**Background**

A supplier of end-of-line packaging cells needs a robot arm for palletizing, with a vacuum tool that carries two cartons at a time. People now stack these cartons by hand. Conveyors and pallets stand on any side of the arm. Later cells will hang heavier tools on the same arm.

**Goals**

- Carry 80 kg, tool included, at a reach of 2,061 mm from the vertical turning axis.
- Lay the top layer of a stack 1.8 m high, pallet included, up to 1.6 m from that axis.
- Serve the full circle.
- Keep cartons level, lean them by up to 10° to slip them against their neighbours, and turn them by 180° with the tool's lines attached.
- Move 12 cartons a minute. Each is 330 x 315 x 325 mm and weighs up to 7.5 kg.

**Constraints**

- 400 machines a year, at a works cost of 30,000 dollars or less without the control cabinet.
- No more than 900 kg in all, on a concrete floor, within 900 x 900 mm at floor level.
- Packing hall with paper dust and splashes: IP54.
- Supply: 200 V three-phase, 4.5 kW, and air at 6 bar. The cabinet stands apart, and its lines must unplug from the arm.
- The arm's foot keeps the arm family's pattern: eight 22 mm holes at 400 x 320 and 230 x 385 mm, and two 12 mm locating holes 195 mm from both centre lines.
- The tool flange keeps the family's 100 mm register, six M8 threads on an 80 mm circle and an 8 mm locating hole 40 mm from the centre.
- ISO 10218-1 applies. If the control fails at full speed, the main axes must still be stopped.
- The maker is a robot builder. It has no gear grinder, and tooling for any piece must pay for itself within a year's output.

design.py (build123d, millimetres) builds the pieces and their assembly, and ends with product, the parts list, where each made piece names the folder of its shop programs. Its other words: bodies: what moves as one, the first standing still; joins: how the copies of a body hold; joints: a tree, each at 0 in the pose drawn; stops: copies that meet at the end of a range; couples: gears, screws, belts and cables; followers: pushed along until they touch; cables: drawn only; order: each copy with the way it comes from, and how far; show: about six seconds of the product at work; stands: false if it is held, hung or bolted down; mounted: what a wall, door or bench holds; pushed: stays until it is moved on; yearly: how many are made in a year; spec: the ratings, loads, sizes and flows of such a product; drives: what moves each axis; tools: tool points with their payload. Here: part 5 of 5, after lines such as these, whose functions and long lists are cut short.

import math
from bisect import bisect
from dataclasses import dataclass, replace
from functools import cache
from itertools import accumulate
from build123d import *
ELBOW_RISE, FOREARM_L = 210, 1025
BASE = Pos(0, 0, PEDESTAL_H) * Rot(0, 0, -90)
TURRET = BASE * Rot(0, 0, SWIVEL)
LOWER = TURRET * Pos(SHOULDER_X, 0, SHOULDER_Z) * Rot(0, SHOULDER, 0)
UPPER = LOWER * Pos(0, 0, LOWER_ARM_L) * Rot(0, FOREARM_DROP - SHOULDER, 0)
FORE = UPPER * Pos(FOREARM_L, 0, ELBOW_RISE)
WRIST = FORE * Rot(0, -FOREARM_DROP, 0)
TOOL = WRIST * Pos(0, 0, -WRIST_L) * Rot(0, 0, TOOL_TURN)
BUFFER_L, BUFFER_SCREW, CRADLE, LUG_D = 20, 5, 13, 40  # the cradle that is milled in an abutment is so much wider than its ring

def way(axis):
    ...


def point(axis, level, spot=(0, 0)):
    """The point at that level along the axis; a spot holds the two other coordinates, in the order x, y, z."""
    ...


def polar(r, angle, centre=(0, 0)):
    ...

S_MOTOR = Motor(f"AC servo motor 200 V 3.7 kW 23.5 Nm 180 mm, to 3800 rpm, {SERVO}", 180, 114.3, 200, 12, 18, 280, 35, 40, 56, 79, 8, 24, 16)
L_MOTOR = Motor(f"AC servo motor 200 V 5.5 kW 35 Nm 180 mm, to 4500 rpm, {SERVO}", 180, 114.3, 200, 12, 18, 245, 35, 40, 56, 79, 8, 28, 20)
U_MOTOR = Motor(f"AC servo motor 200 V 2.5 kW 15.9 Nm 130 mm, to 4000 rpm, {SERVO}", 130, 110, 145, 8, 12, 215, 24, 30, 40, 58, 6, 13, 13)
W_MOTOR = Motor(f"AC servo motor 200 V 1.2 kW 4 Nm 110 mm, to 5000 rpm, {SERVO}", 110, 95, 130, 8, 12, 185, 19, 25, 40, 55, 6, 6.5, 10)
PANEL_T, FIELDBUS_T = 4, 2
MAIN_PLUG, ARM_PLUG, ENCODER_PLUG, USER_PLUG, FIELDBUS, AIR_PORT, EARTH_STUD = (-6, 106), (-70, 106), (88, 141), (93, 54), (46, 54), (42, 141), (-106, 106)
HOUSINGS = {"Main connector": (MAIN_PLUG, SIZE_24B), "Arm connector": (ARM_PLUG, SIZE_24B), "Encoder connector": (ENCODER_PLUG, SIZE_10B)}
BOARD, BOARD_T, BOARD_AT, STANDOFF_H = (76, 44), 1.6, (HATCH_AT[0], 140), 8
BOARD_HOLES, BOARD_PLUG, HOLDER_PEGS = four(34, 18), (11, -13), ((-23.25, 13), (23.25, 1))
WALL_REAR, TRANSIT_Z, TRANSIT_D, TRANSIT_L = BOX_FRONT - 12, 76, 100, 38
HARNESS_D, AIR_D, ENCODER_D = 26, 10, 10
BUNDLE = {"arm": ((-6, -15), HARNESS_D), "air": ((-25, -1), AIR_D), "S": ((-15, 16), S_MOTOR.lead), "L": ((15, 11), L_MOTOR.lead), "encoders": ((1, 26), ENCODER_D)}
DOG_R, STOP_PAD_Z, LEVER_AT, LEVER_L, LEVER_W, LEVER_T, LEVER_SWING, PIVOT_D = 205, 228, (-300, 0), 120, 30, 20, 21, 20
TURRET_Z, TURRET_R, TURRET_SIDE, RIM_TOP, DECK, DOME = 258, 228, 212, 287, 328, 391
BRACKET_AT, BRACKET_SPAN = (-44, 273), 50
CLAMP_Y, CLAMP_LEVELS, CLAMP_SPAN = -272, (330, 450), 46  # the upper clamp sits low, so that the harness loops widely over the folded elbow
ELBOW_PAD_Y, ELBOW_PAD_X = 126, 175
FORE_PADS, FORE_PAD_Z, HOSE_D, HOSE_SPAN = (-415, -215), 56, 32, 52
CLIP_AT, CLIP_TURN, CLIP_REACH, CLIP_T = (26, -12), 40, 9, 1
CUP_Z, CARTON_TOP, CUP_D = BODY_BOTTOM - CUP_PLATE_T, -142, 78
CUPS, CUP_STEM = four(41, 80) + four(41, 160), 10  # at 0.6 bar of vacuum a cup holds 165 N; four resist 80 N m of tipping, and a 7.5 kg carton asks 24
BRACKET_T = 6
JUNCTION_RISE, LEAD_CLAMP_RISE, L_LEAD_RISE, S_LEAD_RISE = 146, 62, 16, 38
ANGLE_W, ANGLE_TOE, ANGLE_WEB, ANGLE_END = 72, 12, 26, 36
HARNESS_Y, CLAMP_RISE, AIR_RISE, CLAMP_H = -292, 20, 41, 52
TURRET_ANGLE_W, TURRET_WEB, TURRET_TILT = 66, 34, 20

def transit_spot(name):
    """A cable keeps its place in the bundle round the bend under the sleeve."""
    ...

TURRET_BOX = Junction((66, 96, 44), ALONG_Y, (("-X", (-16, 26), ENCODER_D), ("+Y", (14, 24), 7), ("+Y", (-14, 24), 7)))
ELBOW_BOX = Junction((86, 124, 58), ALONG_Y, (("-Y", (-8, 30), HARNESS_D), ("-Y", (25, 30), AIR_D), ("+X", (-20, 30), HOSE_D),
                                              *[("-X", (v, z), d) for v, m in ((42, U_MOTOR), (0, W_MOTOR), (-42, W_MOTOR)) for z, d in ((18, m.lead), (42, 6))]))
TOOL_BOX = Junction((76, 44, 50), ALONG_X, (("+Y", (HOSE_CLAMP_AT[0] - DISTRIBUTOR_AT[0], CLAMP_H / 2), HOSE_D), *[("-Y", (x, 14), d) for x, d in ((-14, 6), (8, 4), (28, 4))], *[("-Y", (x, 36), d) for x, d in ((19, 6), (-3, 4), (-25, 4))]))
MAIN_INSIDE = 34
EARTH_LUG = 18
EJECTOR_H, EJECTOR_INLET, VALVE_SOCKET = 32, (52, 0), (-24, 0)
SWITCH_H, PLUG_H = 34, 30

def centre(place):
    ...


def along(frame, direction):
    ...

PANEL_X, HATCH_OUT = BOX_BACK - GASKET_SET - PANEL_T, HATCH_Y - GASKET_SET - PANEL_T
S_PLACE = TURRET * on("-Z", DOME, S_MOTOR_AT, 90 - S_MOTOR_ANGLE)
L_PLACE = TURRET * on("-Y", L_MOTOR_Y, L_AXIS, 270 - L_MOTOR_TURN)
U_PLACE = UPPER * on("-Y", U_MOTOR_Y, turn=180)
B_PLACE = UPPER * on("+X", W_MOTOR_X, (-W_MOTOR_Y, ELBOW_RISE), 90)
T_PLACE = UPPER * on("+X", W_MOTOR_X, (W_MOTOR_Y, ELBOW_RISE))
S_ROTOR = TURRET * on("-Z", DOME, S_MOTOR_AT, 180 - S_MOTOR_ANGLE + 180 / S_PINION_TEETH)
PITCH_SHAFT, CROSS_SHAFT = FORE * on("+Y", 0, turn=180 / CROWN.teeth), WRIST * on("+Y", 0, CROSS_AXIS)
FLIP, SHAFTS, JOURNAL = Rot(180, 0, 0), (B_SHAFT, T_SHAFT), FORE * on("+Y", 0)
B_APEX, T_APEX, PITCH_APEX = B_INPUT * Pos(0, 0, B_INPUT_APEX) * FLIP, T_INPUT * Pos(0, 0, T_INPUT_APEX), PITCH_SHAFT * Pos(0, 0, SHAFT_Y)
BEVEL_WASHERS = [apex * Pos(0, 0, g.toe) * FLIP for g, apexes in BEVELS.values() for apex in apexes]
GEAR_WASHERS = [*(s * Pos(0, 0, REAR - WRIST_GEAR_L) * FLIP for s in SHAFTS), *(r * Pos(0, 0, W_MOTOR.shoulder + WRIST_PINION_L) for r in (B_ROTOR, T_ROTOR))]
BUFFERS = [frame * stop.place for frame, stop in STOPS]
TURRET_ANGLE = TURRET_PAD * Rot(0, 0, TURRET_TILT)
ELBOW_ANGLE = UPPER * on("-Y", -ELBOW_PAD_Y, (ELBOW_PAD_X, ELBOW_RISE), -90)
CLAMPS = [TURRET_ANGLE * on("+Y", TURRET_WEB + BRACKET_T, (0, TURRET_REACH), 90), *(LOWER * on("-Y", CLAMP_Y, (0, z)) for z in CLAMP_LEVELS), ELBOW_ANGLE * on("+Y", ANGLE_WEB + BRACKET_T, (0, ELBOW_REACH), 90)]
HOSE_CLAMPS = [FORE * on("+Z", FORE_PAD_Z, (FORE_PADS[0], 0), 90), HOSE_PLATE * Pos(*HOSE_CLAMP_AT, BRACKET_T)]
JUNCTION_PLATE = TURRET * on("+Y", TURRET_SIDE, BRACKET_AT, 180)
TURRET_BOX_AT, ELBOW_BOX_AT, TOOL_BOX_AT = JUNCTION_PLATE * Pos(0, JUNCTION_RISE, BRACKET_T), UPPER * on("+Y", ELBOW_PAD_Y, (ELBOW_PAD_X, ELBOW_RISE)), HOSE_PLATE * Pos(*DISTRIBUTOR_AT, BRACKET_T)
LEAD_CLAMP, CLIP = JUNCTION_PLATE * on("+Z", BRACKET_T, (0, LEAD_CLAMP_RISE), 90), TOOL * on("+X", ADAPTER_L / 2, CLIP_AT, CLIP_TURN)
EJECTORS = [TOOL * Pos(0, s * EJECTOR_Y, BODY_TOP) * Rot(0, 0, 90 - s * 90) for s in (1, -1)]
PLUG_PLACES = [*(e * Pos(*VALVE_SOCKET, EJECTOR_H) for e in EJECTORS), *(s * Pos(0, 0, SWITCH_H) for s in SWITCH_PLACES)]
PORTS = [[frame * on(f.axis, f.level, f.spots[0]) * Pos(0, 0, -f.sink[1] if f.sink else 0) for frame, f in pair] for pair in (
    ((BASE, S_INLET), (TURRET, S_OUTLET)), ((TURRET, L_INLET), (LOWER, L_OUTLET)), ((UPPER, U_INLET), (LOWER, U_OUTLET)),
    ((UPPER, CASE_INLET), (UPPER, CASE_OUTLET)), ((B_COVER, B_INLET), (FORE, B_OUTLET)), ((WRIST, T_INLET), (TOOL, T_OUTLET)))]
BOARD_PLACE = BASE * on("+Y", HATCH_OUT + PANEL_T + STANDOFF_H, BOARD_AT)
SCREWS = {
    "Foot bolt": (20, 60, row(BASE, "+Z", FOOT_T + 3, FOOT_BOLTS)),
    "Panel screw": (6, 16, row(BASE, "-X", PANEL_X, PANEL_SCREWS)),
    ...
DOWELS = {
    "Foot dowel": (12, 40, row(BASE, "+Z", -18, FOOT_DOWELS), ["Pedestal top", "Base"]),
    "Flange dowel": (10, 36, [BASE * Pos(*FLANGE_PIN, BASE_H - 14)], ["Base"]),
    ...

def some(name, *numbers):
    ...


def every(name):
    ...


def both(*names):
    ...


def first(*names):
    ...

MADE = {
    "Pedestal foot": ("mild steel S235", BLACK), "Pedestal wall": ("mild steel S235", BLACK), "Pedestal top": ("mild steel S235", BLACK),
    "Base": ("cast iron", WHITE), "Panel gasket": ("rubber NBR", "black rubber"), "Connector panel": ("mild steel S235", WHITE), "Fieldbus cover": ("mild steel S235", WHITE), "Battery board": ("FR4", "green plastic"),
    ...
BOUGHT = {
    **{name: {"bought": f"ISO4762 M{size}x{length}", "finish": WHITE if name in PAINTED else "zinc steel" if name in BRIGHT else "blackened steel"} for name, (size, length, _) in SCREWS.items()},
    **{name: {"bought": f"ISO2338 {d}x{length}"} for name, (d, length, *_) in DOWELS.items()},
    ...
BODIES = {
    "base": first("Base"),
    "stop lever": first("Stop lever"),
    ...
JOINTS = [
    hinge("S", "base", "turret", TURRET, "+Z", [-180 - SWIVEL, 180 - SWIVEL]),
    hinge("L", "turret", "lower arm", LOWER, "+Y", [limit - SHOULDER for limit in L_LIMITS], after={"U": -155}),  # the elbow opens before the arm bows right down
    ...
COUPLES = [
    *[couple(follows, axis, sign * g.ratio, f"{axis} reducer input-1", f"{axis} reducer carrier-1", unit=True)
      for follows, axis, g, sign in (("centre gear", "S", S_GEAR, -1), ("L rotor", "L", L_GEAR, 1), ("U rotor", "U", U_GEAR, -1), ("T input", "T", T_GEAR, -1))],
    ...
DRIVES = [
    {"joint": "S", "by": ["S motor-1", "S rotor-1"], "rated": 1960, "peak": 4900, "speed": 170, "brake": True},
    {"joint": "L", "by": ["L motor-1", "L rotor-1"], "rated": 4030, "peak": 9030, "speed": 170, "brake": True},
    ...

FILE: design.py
JOINS = [
    *[[f"Pedestal wall-{k}", other, "weld"] for k in (1, 2, 3, 4) for other in ("Pedestal foot-1", "Pedestal top-1", f"Pedestal wall-{k % 4 + 1}")],  # MAG fillet welds
    *[[c, f"{host}-1", "press"] for name, (*_, hosts) in DOWELS.items() for c, host in zip(every(name), hosts)],
    *[[c, "Hatch cover-1", "press"] for c in some("Standoff", 1, 2, 3, 4)],  # self-clinching, drawn without their knurl
    *[[c, f"{host}-1", "press"] for copies, host in ((first("Cable transit"), "Base"), (first("Cable sleeve"), "Swivel flange"), (both("Sleeve grommet"), "Cable sleeve"), (first("Sleeve seal", "L seal"), "Turret"),
                                                     (first("U seal") + both("Rear seal"), "Elbow housing"), (both("End cap", "Pinion seal"), "Forearm"), (first("Pitch seal", "Support bearing inner"), "Wrist journal"),
                                                     (first("Cross seal"), "Side case"), (["Shaft bearing inner-1"], "Pitch shaft"), (["Shaft bearing inner-2"], "Cross shaft")) for c in copies],
    *[[f"{name} bearing inner-{k}", f"{shaft}-{k}", "press"] for name, shaft in (("Rear", "Drive shaft"), ("Pinion", "Pinion shaft")) for k in (1, 2)],
    *[[c, "Forearm-1", "snap"] for c in both("Pinion snap ring")], ["Journal snap ring-1", "Wrist journal-1", "snap"],
]


# ---------------------------------------------------------------- order of assembly
def put(copies, frame=None, axis=None, travel=0):
    copies = [copies] if isinstance(copies, str) else list(copies)
    return {"put": copies, **({"from": along(frame, way(axis)), "travel": travel} if frame else {})}


def drive_in(name, part=slice(None)):
    """Screws go in along their own axes."""
    size, length, places = SCREWS[name]
    return put(every(name)[part], places[part][0], "+Z", length + 5)


def group(name, *steps):
    return {"group": name, "steps": list(steps)}


def motor_unit(name, k=1):
    return [f"{name} {part}-{k}" for part in ("motor", "rotor", "motor seal", "brake", "encoder")]


def reducer_unit(axis):
    parts = ("case", "carrier") if axis in "LU" else ("case", "carrier", "input")
    return [put([f"{axis} reducer {part}-1" for part in parts]), {"put": some(f"{axis} O-ring", *(1, 2)[:1 + (axis == "B")]), "in_place": "opened"}]


def motor_with_gear(axis, place):
    """The reducer's input gear goes in and out with the motor, through the lip seal."""
    return group(f"{axis} drive", put(motor_unit(axis)), put(f"{axis} reducer input-1", place, "+Z", 85), drive_in(f"{axis} input screw"))


def bearing(name, k):
    return [f"{name} bearing inner-{k}", f"{name} bearing outer-{k}"]


def bevel_on(gear, washer, k):
    """The gear slides over its key; washer and screw follow."""
    place = BEVEL_WASHERS[k - 1]
    return [put(gear, place, "+Z", 25), put(washer, place, "+Z", 10), drive_in("Bevel screw", slice(k - 1, k))]


def shim_and_key(shim, key, k):
    return [put(shim, BEVEL_WASHERS[k - 1], "+Z", 30), put(key, BEVEL_WASHERS[k - 1], "+X", 10)]


def pin_in(name, *numbers):
    _, length, places, _ = DOWELS[name]
    return put(some(name, *numbers or range(1, len(places) + 1)), places[numbers[0] - 1 if numbers else 0], "+Z", length)


def stops_in(copies, k):
    return [put(copies, BUFFERS[k], "+Z", BUFFER_L + 5), drive_in("Buffer screw", slice(k, k + 2))]


def spur_on(gear, k):
    place = GEAR_WASHERS[k - 1]
    return [put(gear, place, "+Z", 60), put(f"Gear washer-{k}", place, "+Z", 40), drive_in("Gear screw", slice(k - 1, k))]


def greased(k):
    return [put(f"Grease {name}-{k}", place, "+Z", 20) for name, place in zip(("nipple", "plug"), PORTS[k - 1])]


def clamp_on(copy, place, k):
    return [put(copy, place, "+Z", 60), drive_in("Clamp screw", slice(2 * k, 2 * k + 2))]


def box_on(copy, place, k):
    return [put(copy, place, "+Z", 60), drive_in("Junction screw", slice(2 * k, 2 * k + 2))]


ORDER = [
    put("Pedestal foot-1"), *[put(f"Pedestal wall-{k + 1}", BASE * Rot(0, 0, 90 * k), "-Y", 150) for k in range(4)], put("Pedestal top-1", BASE, "+Z", 50),
    pin_in("Foot dowel", 1), put("Base-1", BASE, "+Z", 60), pin_in("Foot dowel", 2), put(some("Foot washer", *range(1, 9)), BASE, "+Z", 20), drive_in("Foot bolt"),
    pin_in("Flange dowel"), *stops_in(both("Stop buffer"), 0),
    {"put": ["Cable transit-1"], "path": [along(BASE, (-TRANSIT_L - 4, 0, 0)), along(BASE, (0, 0, 15)), along(BASE, (-170, 0, 0))]},
    group("swivel drive", *reducer_unit("S"), pin_in("S dowel"), pin_in("Turret dowel"), put("Swivel flange-1", BASE, "-Z", 30), drive_in("S carrier screw"), put("Cable sleeve-1", BASE, "+Z", 160), put("Centre gear-1", BASE, "+Z", 100), drive_in("Centre gear screw"),
          put("Sleeve grommet-1", BASE, "-Z", 20), put("Sleeve liner-1", BASE, "+Z", 250)),
    put("@swivel drive", BASE, "+Z", 60), drive_in("Swivel flange screw"), put("Stop lever-1", BASE, "+Z", 30), put("Pivot screw-1", BASE, "+Z", 70),
    group("turret", put("Turret-1"), put("Sleeve seal-1", BASE, "-Z", 140), pin_in("Stop pin"), *stops_in(some("Stop buffer", 3, 4), 2)),
    put("@turret", BASE, "+Z", 160), drive_in("Turret screw"), *greased(1), {"put": ["Sleeve grommet-2"], "path": [along(TURRET, (0, 0, 11)), along(TURRET, (-60, 60, 0))]},
    group("swivel motor", put(motor_unit("S")), put("Swivel pinion-1", S_ROTOR, "+Z", 85), put("Pinion washer-1", S_ROTOR, "+Z", 10), drive_in("Pinion screw")),
    put("@swivel motor", BASE, "+Z", 120), drive_in("Big motor screw", slice(4)),
    group("shoulder reducer", *reducer_unit("L"), pin_in("L dowel")), put("@shoulder reducer", TURRET, "-Y", 120), drive_in("L case screw"), put("L seal-1", TURRET, "+Y", 60),
    motor_with_gear("L", L_PLACE), put("@L drive", TURRET, "+Y", 260), drive_in("Big motor screw", slice(4, 8)),
    group("lower arm", put("Lower arm-1"), put("Zero pointer-1", LOWER, "+Y", 20), drive_in("Pointer screw")),
    put("@lower arm", LOWER, "-Y", 90), drive_in("L hub screw"), *greased(2),
    group("elbow reducer", *reducer_unit("U"), pin_in("U dowel")), motor_with_gear("U", U_PLACE),
    group("elbow", put("Elbow housing-1"), *stops_in(both("Elbow buffer"), 4), put("@elbow reducer", UPPER, "-Y", 100), drive_in("U case screw"), put("U seal-1", UPPER, "+Y", 40), *greased(4),
          put("@U drive", UPPER, "+Y", 130), drive_in("Small motor screw", slice(4)), put(every("Plate dowel"), UPPER, "-X", 20), pin_in("Forearm dowel")),
    put("@elbow", UPPER, "+Y", 60), drive_in("U hub screw"), *greased(3),
    group("bend reducer", *reducer_unit("B"), pin_in("B dowel"), *shim_and_key("Gear shim-1", "Input key-1", 3), *bevel_on("Bevel gear-1", "Wide bevel washer-1", 3)),
    group("flange reducer", *reducer_unit("T"), pin_in("T dowel"), put("Mitre shim-2", T_APEX, "-Z", 30), {"put": ["Mitre key-2"], "path": [along(T_APEX, (3, 0, 0)), along(T_APEX, (0, 0, -30))]}, *bevel_on("Mitre gear-2", "Bevel washer-4", 6)),
    # Each bearing is pressed onto its shaft or journal on the bench, by its inner ring; its outer ring slides into its seat later.
    *[group(f"pinion shaft {k}", put(f"Pinion shaft-{k}"), put(bearing("Pinion", k), place, "+Z", 45), *shim_and_key(f"Pinion shim-{k}", f"Pinion key-{k}", k)) for k, place in enumerate(SHAFTS, 1)],
    *[group(name.lower(), put(f"{name}-1"), put(bearing("Shaft", k), place, "-Z", 60)) for name, k, place in (("Pitch shaft", 1, PITCH_SHAFT), ("Cross shaft", 2, CROSS_SHAFT))],
    group("journal", put("Wrist journal-1"), put(bearing("Support", 1), FORE, "+Y", 20), put("@pitch shaft", FORE, "-Y", 70), put("Journal snap ring-1", FORE, "-Y", 30), put("Pitch seal-1", FORE, "+Y", 45),
          put("Pulley key-1", PITCH_SHAFT, "+X", 10), put("Gear shim-2", FORE, "-Y", 30), {"put": ["Bevel key-1"], "path": [along(PITCH_SHAFT, (4, 0, 0)), along(PITCH_SHAFT, (0, 0, -30))]}, *bevel_on("Bevel gear-2", "Wide bevel washer-2", 4)),
    group("side case", put("Side case-1"), {"put": ["Journal X-ring-1"], "in_place": "opened"}, put("Cross seal-1", WRIST, "+Y", 50), put("@cross shaft", WRIST, "+Y", 90), put("Pulley key-2", CROSS_SHAFT, "+X", 10),
          *shim_and_key("Mitre shim-1", "Mitre key-1", 5), *bevel_on("Mitre gear-1", "Bevel washer-3", 5), pin_in("Cover dowel")),
    group("belt and pulleys", put("Pulley-1"), put("Pulley-2", WRIST, "+Y", 30), {"put": ["Belt-1"], "in_place": "wound"}),  # the belt is laid over the flanges of the loose pulleys
    group("tool flange", put("Tool flange-1"), put("Tool dowel-1", TOOL, "-Z", 20)),
    group("forearm", put("Forearm-1"), put(both("Pinion seal"), FORE, "+X", 120), *[put(f"@pinion shaft {k}", FORE, "+X", 160) for k in (1, 2)], put(both("Pinion snap ring"), FORE, "+X", 95),
          *[step for k in (1, 2) for step in (put(f"Bevel pinion-{k}", FORE, "+X", 95), put(f"Bevel washer-{k}", FORE, "+X", 75), put(f"Bevel screw-{k}", FORE, "+X", 85))], put(both("End cap"), FORE, "+X", 45),
          put("Wrist body-1", WRIST, "-Z", 200), put("@bend reducer", WRIST, "-Y", 80), put(some("Carrier washer", *range(1, 9)), FORE, "+Y", 20), drive_in("B carrier screw"),
          put("Wrist cover-1", WRIST, "-Y", 40), drive_in("B case screw"), put("@journal", FORE, "+Y", 40), drive_in("Journal screw"),
          put("@side case", WRIST, "+Y", 60), drive_in("Side case screw"), put("@belt and pulleys", WRIST, "+Y", 40), put("Belt idler-1", WRIST, "+Y", 30), drive_in("Idler screw"),
          *[put(bearing("End", k), WRIST, "+Y", 20) for k in (1, 2)], put(both("Bearing shim"), WRIST, "+Y", 10), put("Side cover-1", WRIST, "+Y", 30), drive_in("Side cover screw"),
          put("@flange reducer", WRIST, "-Z", 50), drive_in("T case screw"), put("@tool flange", TOOL, "-Z", 20), drive_in("Flange screw"), *greased(5), *greased(6)),
    put("@forearm", FORE, "+X", 40),
    *[{"put": some(name, *range(k, k + 4)), "path": [along(FORE, (50, 0, 0)), along(FORE, (0, 0, z))]} for name in ("Forearm washer", "Forearm screw") for k, z in ((1, 150), (5, -150))],
    *[step for k, place in enumerate(SHAFTS, 1) for step in (put(f"Drive shaft-{k}", FORE, "-X", 880), put(f"Rear seal-{k}", FORE, "-X", 80), put(bearing("Rear", k), FORE, "-X", 70))],
    put("Bearing retainer-1", UPPER, "-X", 60), drive_in("Retainer screw"), *[{"put": [f"Gear key-{k}"], "path": [along(place, (5, 0, 0)), along(place, (0, 0, -60))]} for k, place in enumerate(SHAFTS, 1)],
    *spur_on("Wrist gear-1", 1), *spur_on("Wrist gear-2", 2), put("Motor plate-1", UPPER, "-X", 25), drive_in("Motor plate screw"),
    *[step for k in (1, 2) for step in (group(f"wrist motor {k}", put(motor_unit("Wrist", k)), *spur_on(f"Wrist pinion-{k}", k + 2)), put(f"@wrist motor {k}", UPPER, "-X", 90))], drive_in("Small motor screw", slice(4, 12)),
    put(some("Shipping block", 1, 2), TURRET, "+Y", 30), drive_in("Block screw", slice(4)), put(some("Shipping block", 3, 4), TURRET, "-Y", 30), drive_in("Block screw", slice(4, 8)),
    *[step for k, (copy, place) in enumerate((("Turret bracket-1", TURRET_ANGLE), ("Junction plate-1", JUNCTION_PLATE), ("Elbow bracket-1", ELBOW_ANGLE))) for step in (put(copy, place, "+Z", 30), drive_in("Bracket screw", slice(2 * k, 2 * k + 2)))],
    # The panel is wired on the bench. Its lines slide through the slack transit as it goes on; they are then clamped on the turret, and the transit is tightened through the hatch.
    group("panel", put("Connector panel-1"), put(first(*HOUSINGS, "User connector", "Fieldbus gasket"), BASE, "-X", 50), drive_in("Connector screw"), put("Fieldbus cover-1", BASE, "-X", 20), drive_in("Fieldbus screw"),
          put("Air port-1", BASE, "-X", 30), put("Air port nut-1", BASE, "+X", 30),
          put("Earth stud-1", BASE, "+X", 30), put("Earth nut-1", BASE, "-X", 25), put("Earth nut-2", BASE, "-X", 25)),
    put("Panel gasket-1", BASE, "-X", 20), put(some("Panel spacer", *range(1, 9)), BASE, "-X", 10), put("@panel", BASE, "-X", 60), drive_in("Panel screw"),
    *[step for k, place in enumerate(CLAMPS) for step in clamp_on(f"Harness clamp-{k + 1}", place, k)], *clamp_on("Hose clamp-1", HOSE_CLAMPS[0], 4), *clamp_on("Lead clamp-1", LEAD_CLAMP, 6),
    *box_on("Turret junction-1", TURRET_BOX_AT, 0), *box_on("Elbow junction-1", ELBOW_BOX_AT, 1),
    group("hatch", put("Hatch cover-1"), put(some("Standoff", 1, 2, 3, 4), BASE, "-Y", 20), put("Battery board-1", BASE, "+Y", 20), drive_in("Board screw")),
    put("Hatch gasket-1", BASE, "-Y", 20), put(some("Panel spacer", *range(9, 15)), BASE, "-Y", 10), put("@hatch", BASE, "-Y", 60), drive_in("Hatch screw"),
    put("Tool adapter-1", TOOL, "-Z", 30), drive_in("Adapter screw"), put("Hose clip-1", CLIP, "+Z", 20), drive_in("Clip screw"),
    group("vacuum body", put("Vacuum body-1"), pin_in("Body dowel"), put(some("Ejector O-ring", 1, 2), TOOL, "+Z", 10), put(some("Ejector", 1, 2), TOOL, "+Z", 20), drive_in("Ejector screw"), put(some("Vacuum switch", 1, 2), TOOL, "+Z", 50), put(some("Sensor plug", 1, 2, 3, 4), TOOL, "+Z", 20)),
    put("@vacuum body", TOOL, "-Z", 100), drive_in("Body screw"), put("Tool gasket-1", TOOL, "-Z", 20), put("Cup plate-1", TOOL, "-Z", 20), drive_in("Cup plate screw"), put(some("Bellows cup", *range(1, len(CUPS) + 1)), TOOL, "-Z", 20),
    put("End plate-1", TOOL, "+Y", 20), put("Sensor bracket-1", TOOL, "+Y", 20), drive_in("End plate screw"), drive_in("Tool bracket screw", slice(2)),
    put("End plate-2", TOOL, "-Y", 20), put("Hose bracket-1", TOOL, "-Y", 20), drive_in("Tool bracket screw", slice(2, 6)),
    put("Carton guide-1", TOOL, "+X", 20), drive_in("Guide screw", slice(4)), put("Carton guide-2", TOOL, "-X", 20), drive_in("Guide screw", slice(4, 8)),
    *box_on("Tool junction-1", TOOL_BOX_AT, 2), *clamp_on("Hose clamp-2", HOSE_CLAMPS[1], 5), put(some("Carton", 1, 2), TOOL, "-Z", 30),
]

# ---------------------------------------------------------------- cables and air
# The controller stands in its own cabinet, with the breaker, the stop button, the contactors that it opens, five servo amplifiers and the fused 24 V supplies.
# Rails: three-phase 200 V from each amplifier, brakes 24 V 4 A, encoders 5 V 1 A, backed by the battery board's 3.6 V cell.
# Rated and peak current, the latter for under a second: S 28 and 62 A, L 50 and 112 A, U 20 and 50 A, B and T 7 and 15 A each. At full speed no winding makes more than 173 V.
# Main connector, six modules: L on six 70 A poles in pairs, S on three, and their brakes. Arm connector, four modules: U on three 70 A poles, B and T on six of 16 A, and their brakes.
# Encoder connector: five encoders, their battery lines and five thermal protectors, 40 poles.
# Cores: L 10 mm2, S and U 4 mm2, B and T 1.5 mm2, in 90 C robot cable that bears 360 degrees of twist a metre; from the transit to the turret's clamps S twists 0.8 m of it or more.
# Earth: the power connectors' earth contacts are wired to the panel's stud, and by a core of each harness and motor lead to the elbow junction and every motor's frame.
# The tool's 24 V 1 A and its signals come through the user connector, and air at 6 bar through the air port.
# S, L: amplifiers 1 and 2, brake outputs 1 and 2 -> main connector -> a power and brake lead each; encoder connector -> turret junction -> an encoder lead each.
# U, B, T: amplifiers 3 to 5, brake outputs 3 to 5 -> arm connector -> arm harness, which takes their encoder lines too -> elbow junction -> a power and brake lead and an encoder lead each.
# Supply and blow-off valves (outputs 1 to 4), vacuum switches (inputs 1, 2) and air -> arm harness and air hose -> elbow junction -> dress hose -> tool junction.
BEND = 3.4  # bend radius, in diameters
FRAMES = {"base": BASE, "turret": TURRET, "lower arm": LOWER, "upper arm": UPPER, "tool": TOOL}


def cable(d, *corners, finish="black rubber"):
    """Straight runs between corners (body, point), joined by arcs."""
    points = [p for _, p in corners]
    runs = [(b - a).normalized() for a, b in zip(points, points[1:])]
    through = [(corners[0][0], points[0], runs[0])]
    for (name, p), a, b in zip(corners[1:], runs, runs[1:]):
        half = math.radians(a.get_angle(b)) / 2
        if half < 0.002:
            through.append((name, p, a))
            continue
        crown = [(name, p + (b - a).normalized() * (BEND * d * (1 / math.cos(half) - 1)), (a + b).normalized())] if half > 0.4 else []
        through += [(name, p - a * (BEND * d * math.tan(half)), a), *crown, (name, p + b * (BEND * d * math.tan(half)), b)]
    through.append((corners[-1][0], points[-1], runs[-1]))
    return {"d": d, "finish": finish, "through": [[name, list(p), list(v)] for name, p, v in through]}


def via(name, *points, frame=None):
    return [(name, ((frame or FRAMES[name]) * Pos(p)).position) for p in points]


def gland(name, place, box, k, stub):
    """From a gland's mouth straight outward."""
    mouth, out = box.mouth(k)
    return via(name, mouth, mouth + out * stub, frame=place)


def motor_plug(name, place, m, k, stub):
    return via(name, m.plugs[k] - Vector(0, stub, 0), m.plugs[k], frame=place)


def up_the_arm(spot, rise, rear):
    """From the sleeve's top through the four clamps; it drops behind the turret before it crosses under the lower arm's swing. The loops at the shoulder and the elbow are the slack."""
    x, y, back = ELBOW_PAD_X + ANGLE_WEB + BRACKET_T + rise, CLAMP_Y - rise, 3 * rise - 330
    clamp = polar(TURRET_WEB + BRACKET_T + rise, 90 + TURRET_TILT, BRACKET_AT)
    (behind, z), mouth, ahead = (polar(run, TURRET_TILT, clamp) for run in (-32, 20, 140))
    return [*via("turret", (back, spot[1] - 30, rear), (back, -100, z), (back, HARNESS_Y, z), (behind, HARNESS_Y, z), point("Y", HARNESS_Y, mouth), point("Y", y, ahead)),
            *via("lower arm", (20, y, 50), (0, y, 255), (0, y, CLAMP_LEVELS[0]), (0, y, CLAMP_LEVELS[1]), (0, y, 700), (-70, y, 860), (85, y, 1000 - 2 * rise)),
            *via("upper arm", (x, HARNESS_Y, 60 - rise), (x, HARNESS_Y, ELBOW_RISE), (x, HARNESS_Y, 385))]


def over_the_elbow(k):
    return gland("upper arm", ELBOW_BOX_AT, ELBOW_BOX, k, 100)[::-1]


def up_the_sleeve(name, start, top, sweep=0):
    """From the panel through the transit, across the drum and up the sleeve; a thin line sweeps round that corner beside the thick ones."""
    ((x, y), d), z = BUNDLE[name], transit_spot(name)[1]
    corner = [(x - sweep, y, z), (x, y, z + sweep)] if sweep else [(x, y, z)]
    return [*via("base", start, (start[0] + 6 + d, *start[1:]), (WALL_REAR - 10 - d, y, z), *corner), *via("turret", (x, y, top))]


def power_lead(name, start, top, crest, place, m, rise, front, rear, stub, *corners):
    """Through the clamp on the junction plate, and in a loop to its motor."""
    y, z = TURRET_SIDE + BRACKET_T + rise, BRACKET_AT[1] + LEAD_CLAMP_RISE
    return cable(m.lead, *up_the_sleeve(name, start, top), *via("turret", crest, (front, y, z), (BRACKET_AT[0], y, z), (rear, y, z), *corners), *motor_plug("turret", place, m, 0, stub))


def encoder_lead(k, stub, place, m, plug_stub):
    return cable(TURRET_BOX.glands[k][2], *gland("turret", TURRET_BOX_AT, TURRET_BOX, k, stub), *motor_plug("turret", place, m, 1, plug_stub))


def elbow_lead(k, stub, place, m, plug_stub, *corners):
    d = ELBOW_BOX.glands[k][2]
    return cable(d, *gland("upper arm", ELBOW_BOX_AT, ELBOW_BOX, k, stub), *via("upper arm", *corners), *motor_plug("upper arm", place, m, d < 9, plug_stub))


def tool_line(k, end, stub, *corners):
    """Down from the junction, through the bracket's window, and from above into an air inlet or a plug."""
    d = TOOL_BOX.glands[k][2]
    start = gland("tool", TOOL_BOX_AT, TOOL_BOX, k, 3.5 * d)
    window = (start[1][0], start[1][1] + Vector(*along(TOOL, (0, corners[0], 0))))
    return cable(d, *start, window, *via("tool", *corners[1:]), *via("tool", (0, 0, stub), (0, 0, 0), frame=end), finish="clear" if d > 5 else "black rubber")


def through_the_clip(*steps):
    return [(TOOL.inverse() * CLIP * Pos(x, CLIP_REACH, 3.2 + CLIP_T)).position for x in steps]


SHELL_X = PANEL_X + MAIN_INSIDE
INLETS, PLUG_TOPS = [e * Pos(*EJECTOR_INLET, EJECTOR_H + 10) for e in EJECTORS], [p * Pos(0, 0, PLUG_H) for p in PLUG_PLACES]
HOSE_Z = FORE_PAD_Z + CLAMP_H / 2
CABLES = [
    cable(HARNESS_D, *up_the_sleeve("arm", (SHELL_X, ARM_PLUG[0] + 4, 82), 486), *up_the_arm(BUNDLE["arm"][0], CLAMP_RISE, 486), *over_the_elbow(0)),
    cable(AIR_D, *up_the_sleeve("air", (PANEL_X + 22, *AIR_PORT), 442, 32), *up_the_arm(BUNDLE["air"][0], AIR_RISE, 442), *over_the_elbow(1)),
    power_lead("L", (SHELL_X, MAIN_PLUG[0], 63), 486, (67, 111, 472), L_PLACE, L_MOTOR, L_LEAD_RISE, 36, -130, 78, (-144, 199, 474)),
    power_lead("S", (SHELL_X, MAIN_PLUG[0], 98), 468, (35, 158, 456), S_PLACE, S_MOTOR, S_LEAD_RISE, 48, -134, 56),
    cable(ENCODER_D, *up_the_sleeve("encoders", (SHELL_X, ENCODER_PLUG[0], 120), 447), *via("turret", (18, 178, 432)), *gland("turret", TURRET_BOX_AT, TURRET_BOX, 0, 55)[::-1]),
    cable(8, *via("base", (PANEL_X + 20, *USER_PLUG), (-305, *USER_PLUG), (-305, 10, 38), (-305, ARM_PLUG[0], 44), (SHELL_X, ARM_PLUG[0], 58))),
    cable(8, *via("base", (SHELL_X, ENCODER_PLUG[0], 156), (-305, ENCODER_PLUG[0], 156), (-305, ARM_PLUG[0], 140), (SHELL_X, ARM_PLUG[0], 140))),
    cable(4, *via("base", (*BOARD_PLUG, BOARD_T), (*BOARD_PLUG, 40), frame=BOARD_PLACE),  # the cell's lead hangs in a loop, on which the hatch comes 250 out
          *via("base", (-280, -104, 50), (-236, -104, 50), (-236, -104, 186), (-236, 98, 186), (-300, 98, 138), (SHELL_X, 98, 138))),
    cable(5, *via("base", (PANEL_X + PANEL_T + EARTH_LUG, *EARTH_STUD), (-322, *EARTH_STUD), (-322, -80, 156), (SHELL_X, -80, 156)), finish="#7fa51f plastic"),
    encoder_lead(1, 50, S_PLACE, S_MOTOR, 45), encoder_lead(2, 40, L_PLACE, L_MOTOR, 40),
    elbow_lead(3, 38, U_PLACE, U_MOTOR, 52, (60, 144, 98)), elbow_lead(4, 35, U_PLACE, U_MOTOR, 90),
    elbow_lead(5, 80, T_PLACE, W_MOTOR, 42, (44, 131, 124)), elbow_lead(6, 245, T_PLACE, W_MOTOR, 40, (-122, 96, 140)),
    elbow_lead(7, 45, B_PLACE, W_MOTOR, 156), elbow_lead(8, 200, B_PLACE, W_MOTOR, 60),
    cable(HOSE_D, *gland("upper arm", ELBOW_BOX_AT, ELBOW_BOX, 2, 70), *via("upper arm", (FORE_PADS[0] - 75, 0, HOSE_Z), (FORE_PADS[0], 0, HOSE_Z), (-290, 0, HOSE_Z), (-160, -112, 20), frame=FORE),
          *via("tool", (-335, -203, 215), (-186, -383, 236)), *gland("tool", TOOL_BOX_AT, TOOL_BOX, 0, 192)[::-1]),
    tool_line(1, INLETS[1], 26, 46, (-2, -172, 32)), tool_line(2, PLUG_TOPS[1], 20, 34, (20, -184, 46)), tool_line(3, PLUG_TOPS[3], 18, 30, (56, -188, 46)),
    tool_line(4, INLETS[0], 46, 60, (60, -160, 16), (78, -80, 16), *through_the_clip(-24, 0, 85)),
    tool_line(5, PLUG_TOPS[0], 22, 60, (9, -172, 14), (9, -95, 14), (-62, -50, 14), (-62, 60, 14), (-24, 88, 46)),
    tool_line(6, PLUG_TOPS[2], 25, 54, (-14, -186, 16), (-70, -165, 16), (-70, 120, 20)),
]


def reach_to(swivel, shoulder, drop, turn, seconds):
    """A move of the palletizing cycle; the wrist keeps the cartons level."""
    return {"move": {"S": swivel, "L": shoulder, "U": drop - shoulder, "B": -drop, "T": turn}, "seconds": seconds}

product = {
    "name": "Five-axis palletizing arm with a two-carton vacuum tool",
    "yearly": 400,
    "pieces": {**{name: {"folder": name.lower().replace(" ", "_"), "material": material, "finish": finish} for name, (material, finish) in MADE.items()}, **BOUGHT},
    "bodies": BODIES, "joins": JOINS, "joints": JOINTS, "couples": COUPLES, "drives": DRIVES,
    "followers": [{"joint": "stop lever", "between": ["Stop lever-1", "Stop pin-1"], "pushed": True}],
    "stops": [{"joint": "stop lever", "at": s * LEVER_SWING, "between": ["Stop lever-1", f"Stop buffer-{k}"]} for k, s in ((1, 1), (2, -1))],
    "tools": [{"on": "Tool flange-1", "at": centre(TOOL), "payload_kg": 80}],
    "cables": CABLES,
    "order": ORDER,
    "show": [reach_to(0, 8, -22, 0, 0.7), reach_to(115, 14, -22, 70, 1.2), reach_to(115, 30, 8, 70, 0.7), reach_to(115, 10, -25, 70, 0.6),
             reach_to(-70, 25, -35, -20, 1.8), reach_to(-70, 55, 2, -20, 0.8), reach_to(-40, 15, -25, 0, 0.7), reach_to(0, 0, 0, 0, 0.7)],
    "stands": False, "mounted": ["Pedestal foot-1"],  # by eight M20 floor anchors
    # Mass: 550 kg for the arm; the pedestal's 235 kg and the tool's 15 kg are estimates.
    # The flow is the suction from a cup to its ejector's exhaust; its 0.6 bar lie below the air outside, not above
    "spec": {"grams": 800000, "volts": 200, "watts": 4500, "ip": 54, "mates": [["Tool flange-1", "PCD 80"]],
             "flows": [{"of": "air", "bar": 0.6, "in": centre(TOOL * Pos(*CUPS[0], CUP_Z - 20)), "out": centre(EJECTORS[0] * Pos(-54, 20, 11)), "bore": 5}]},
}
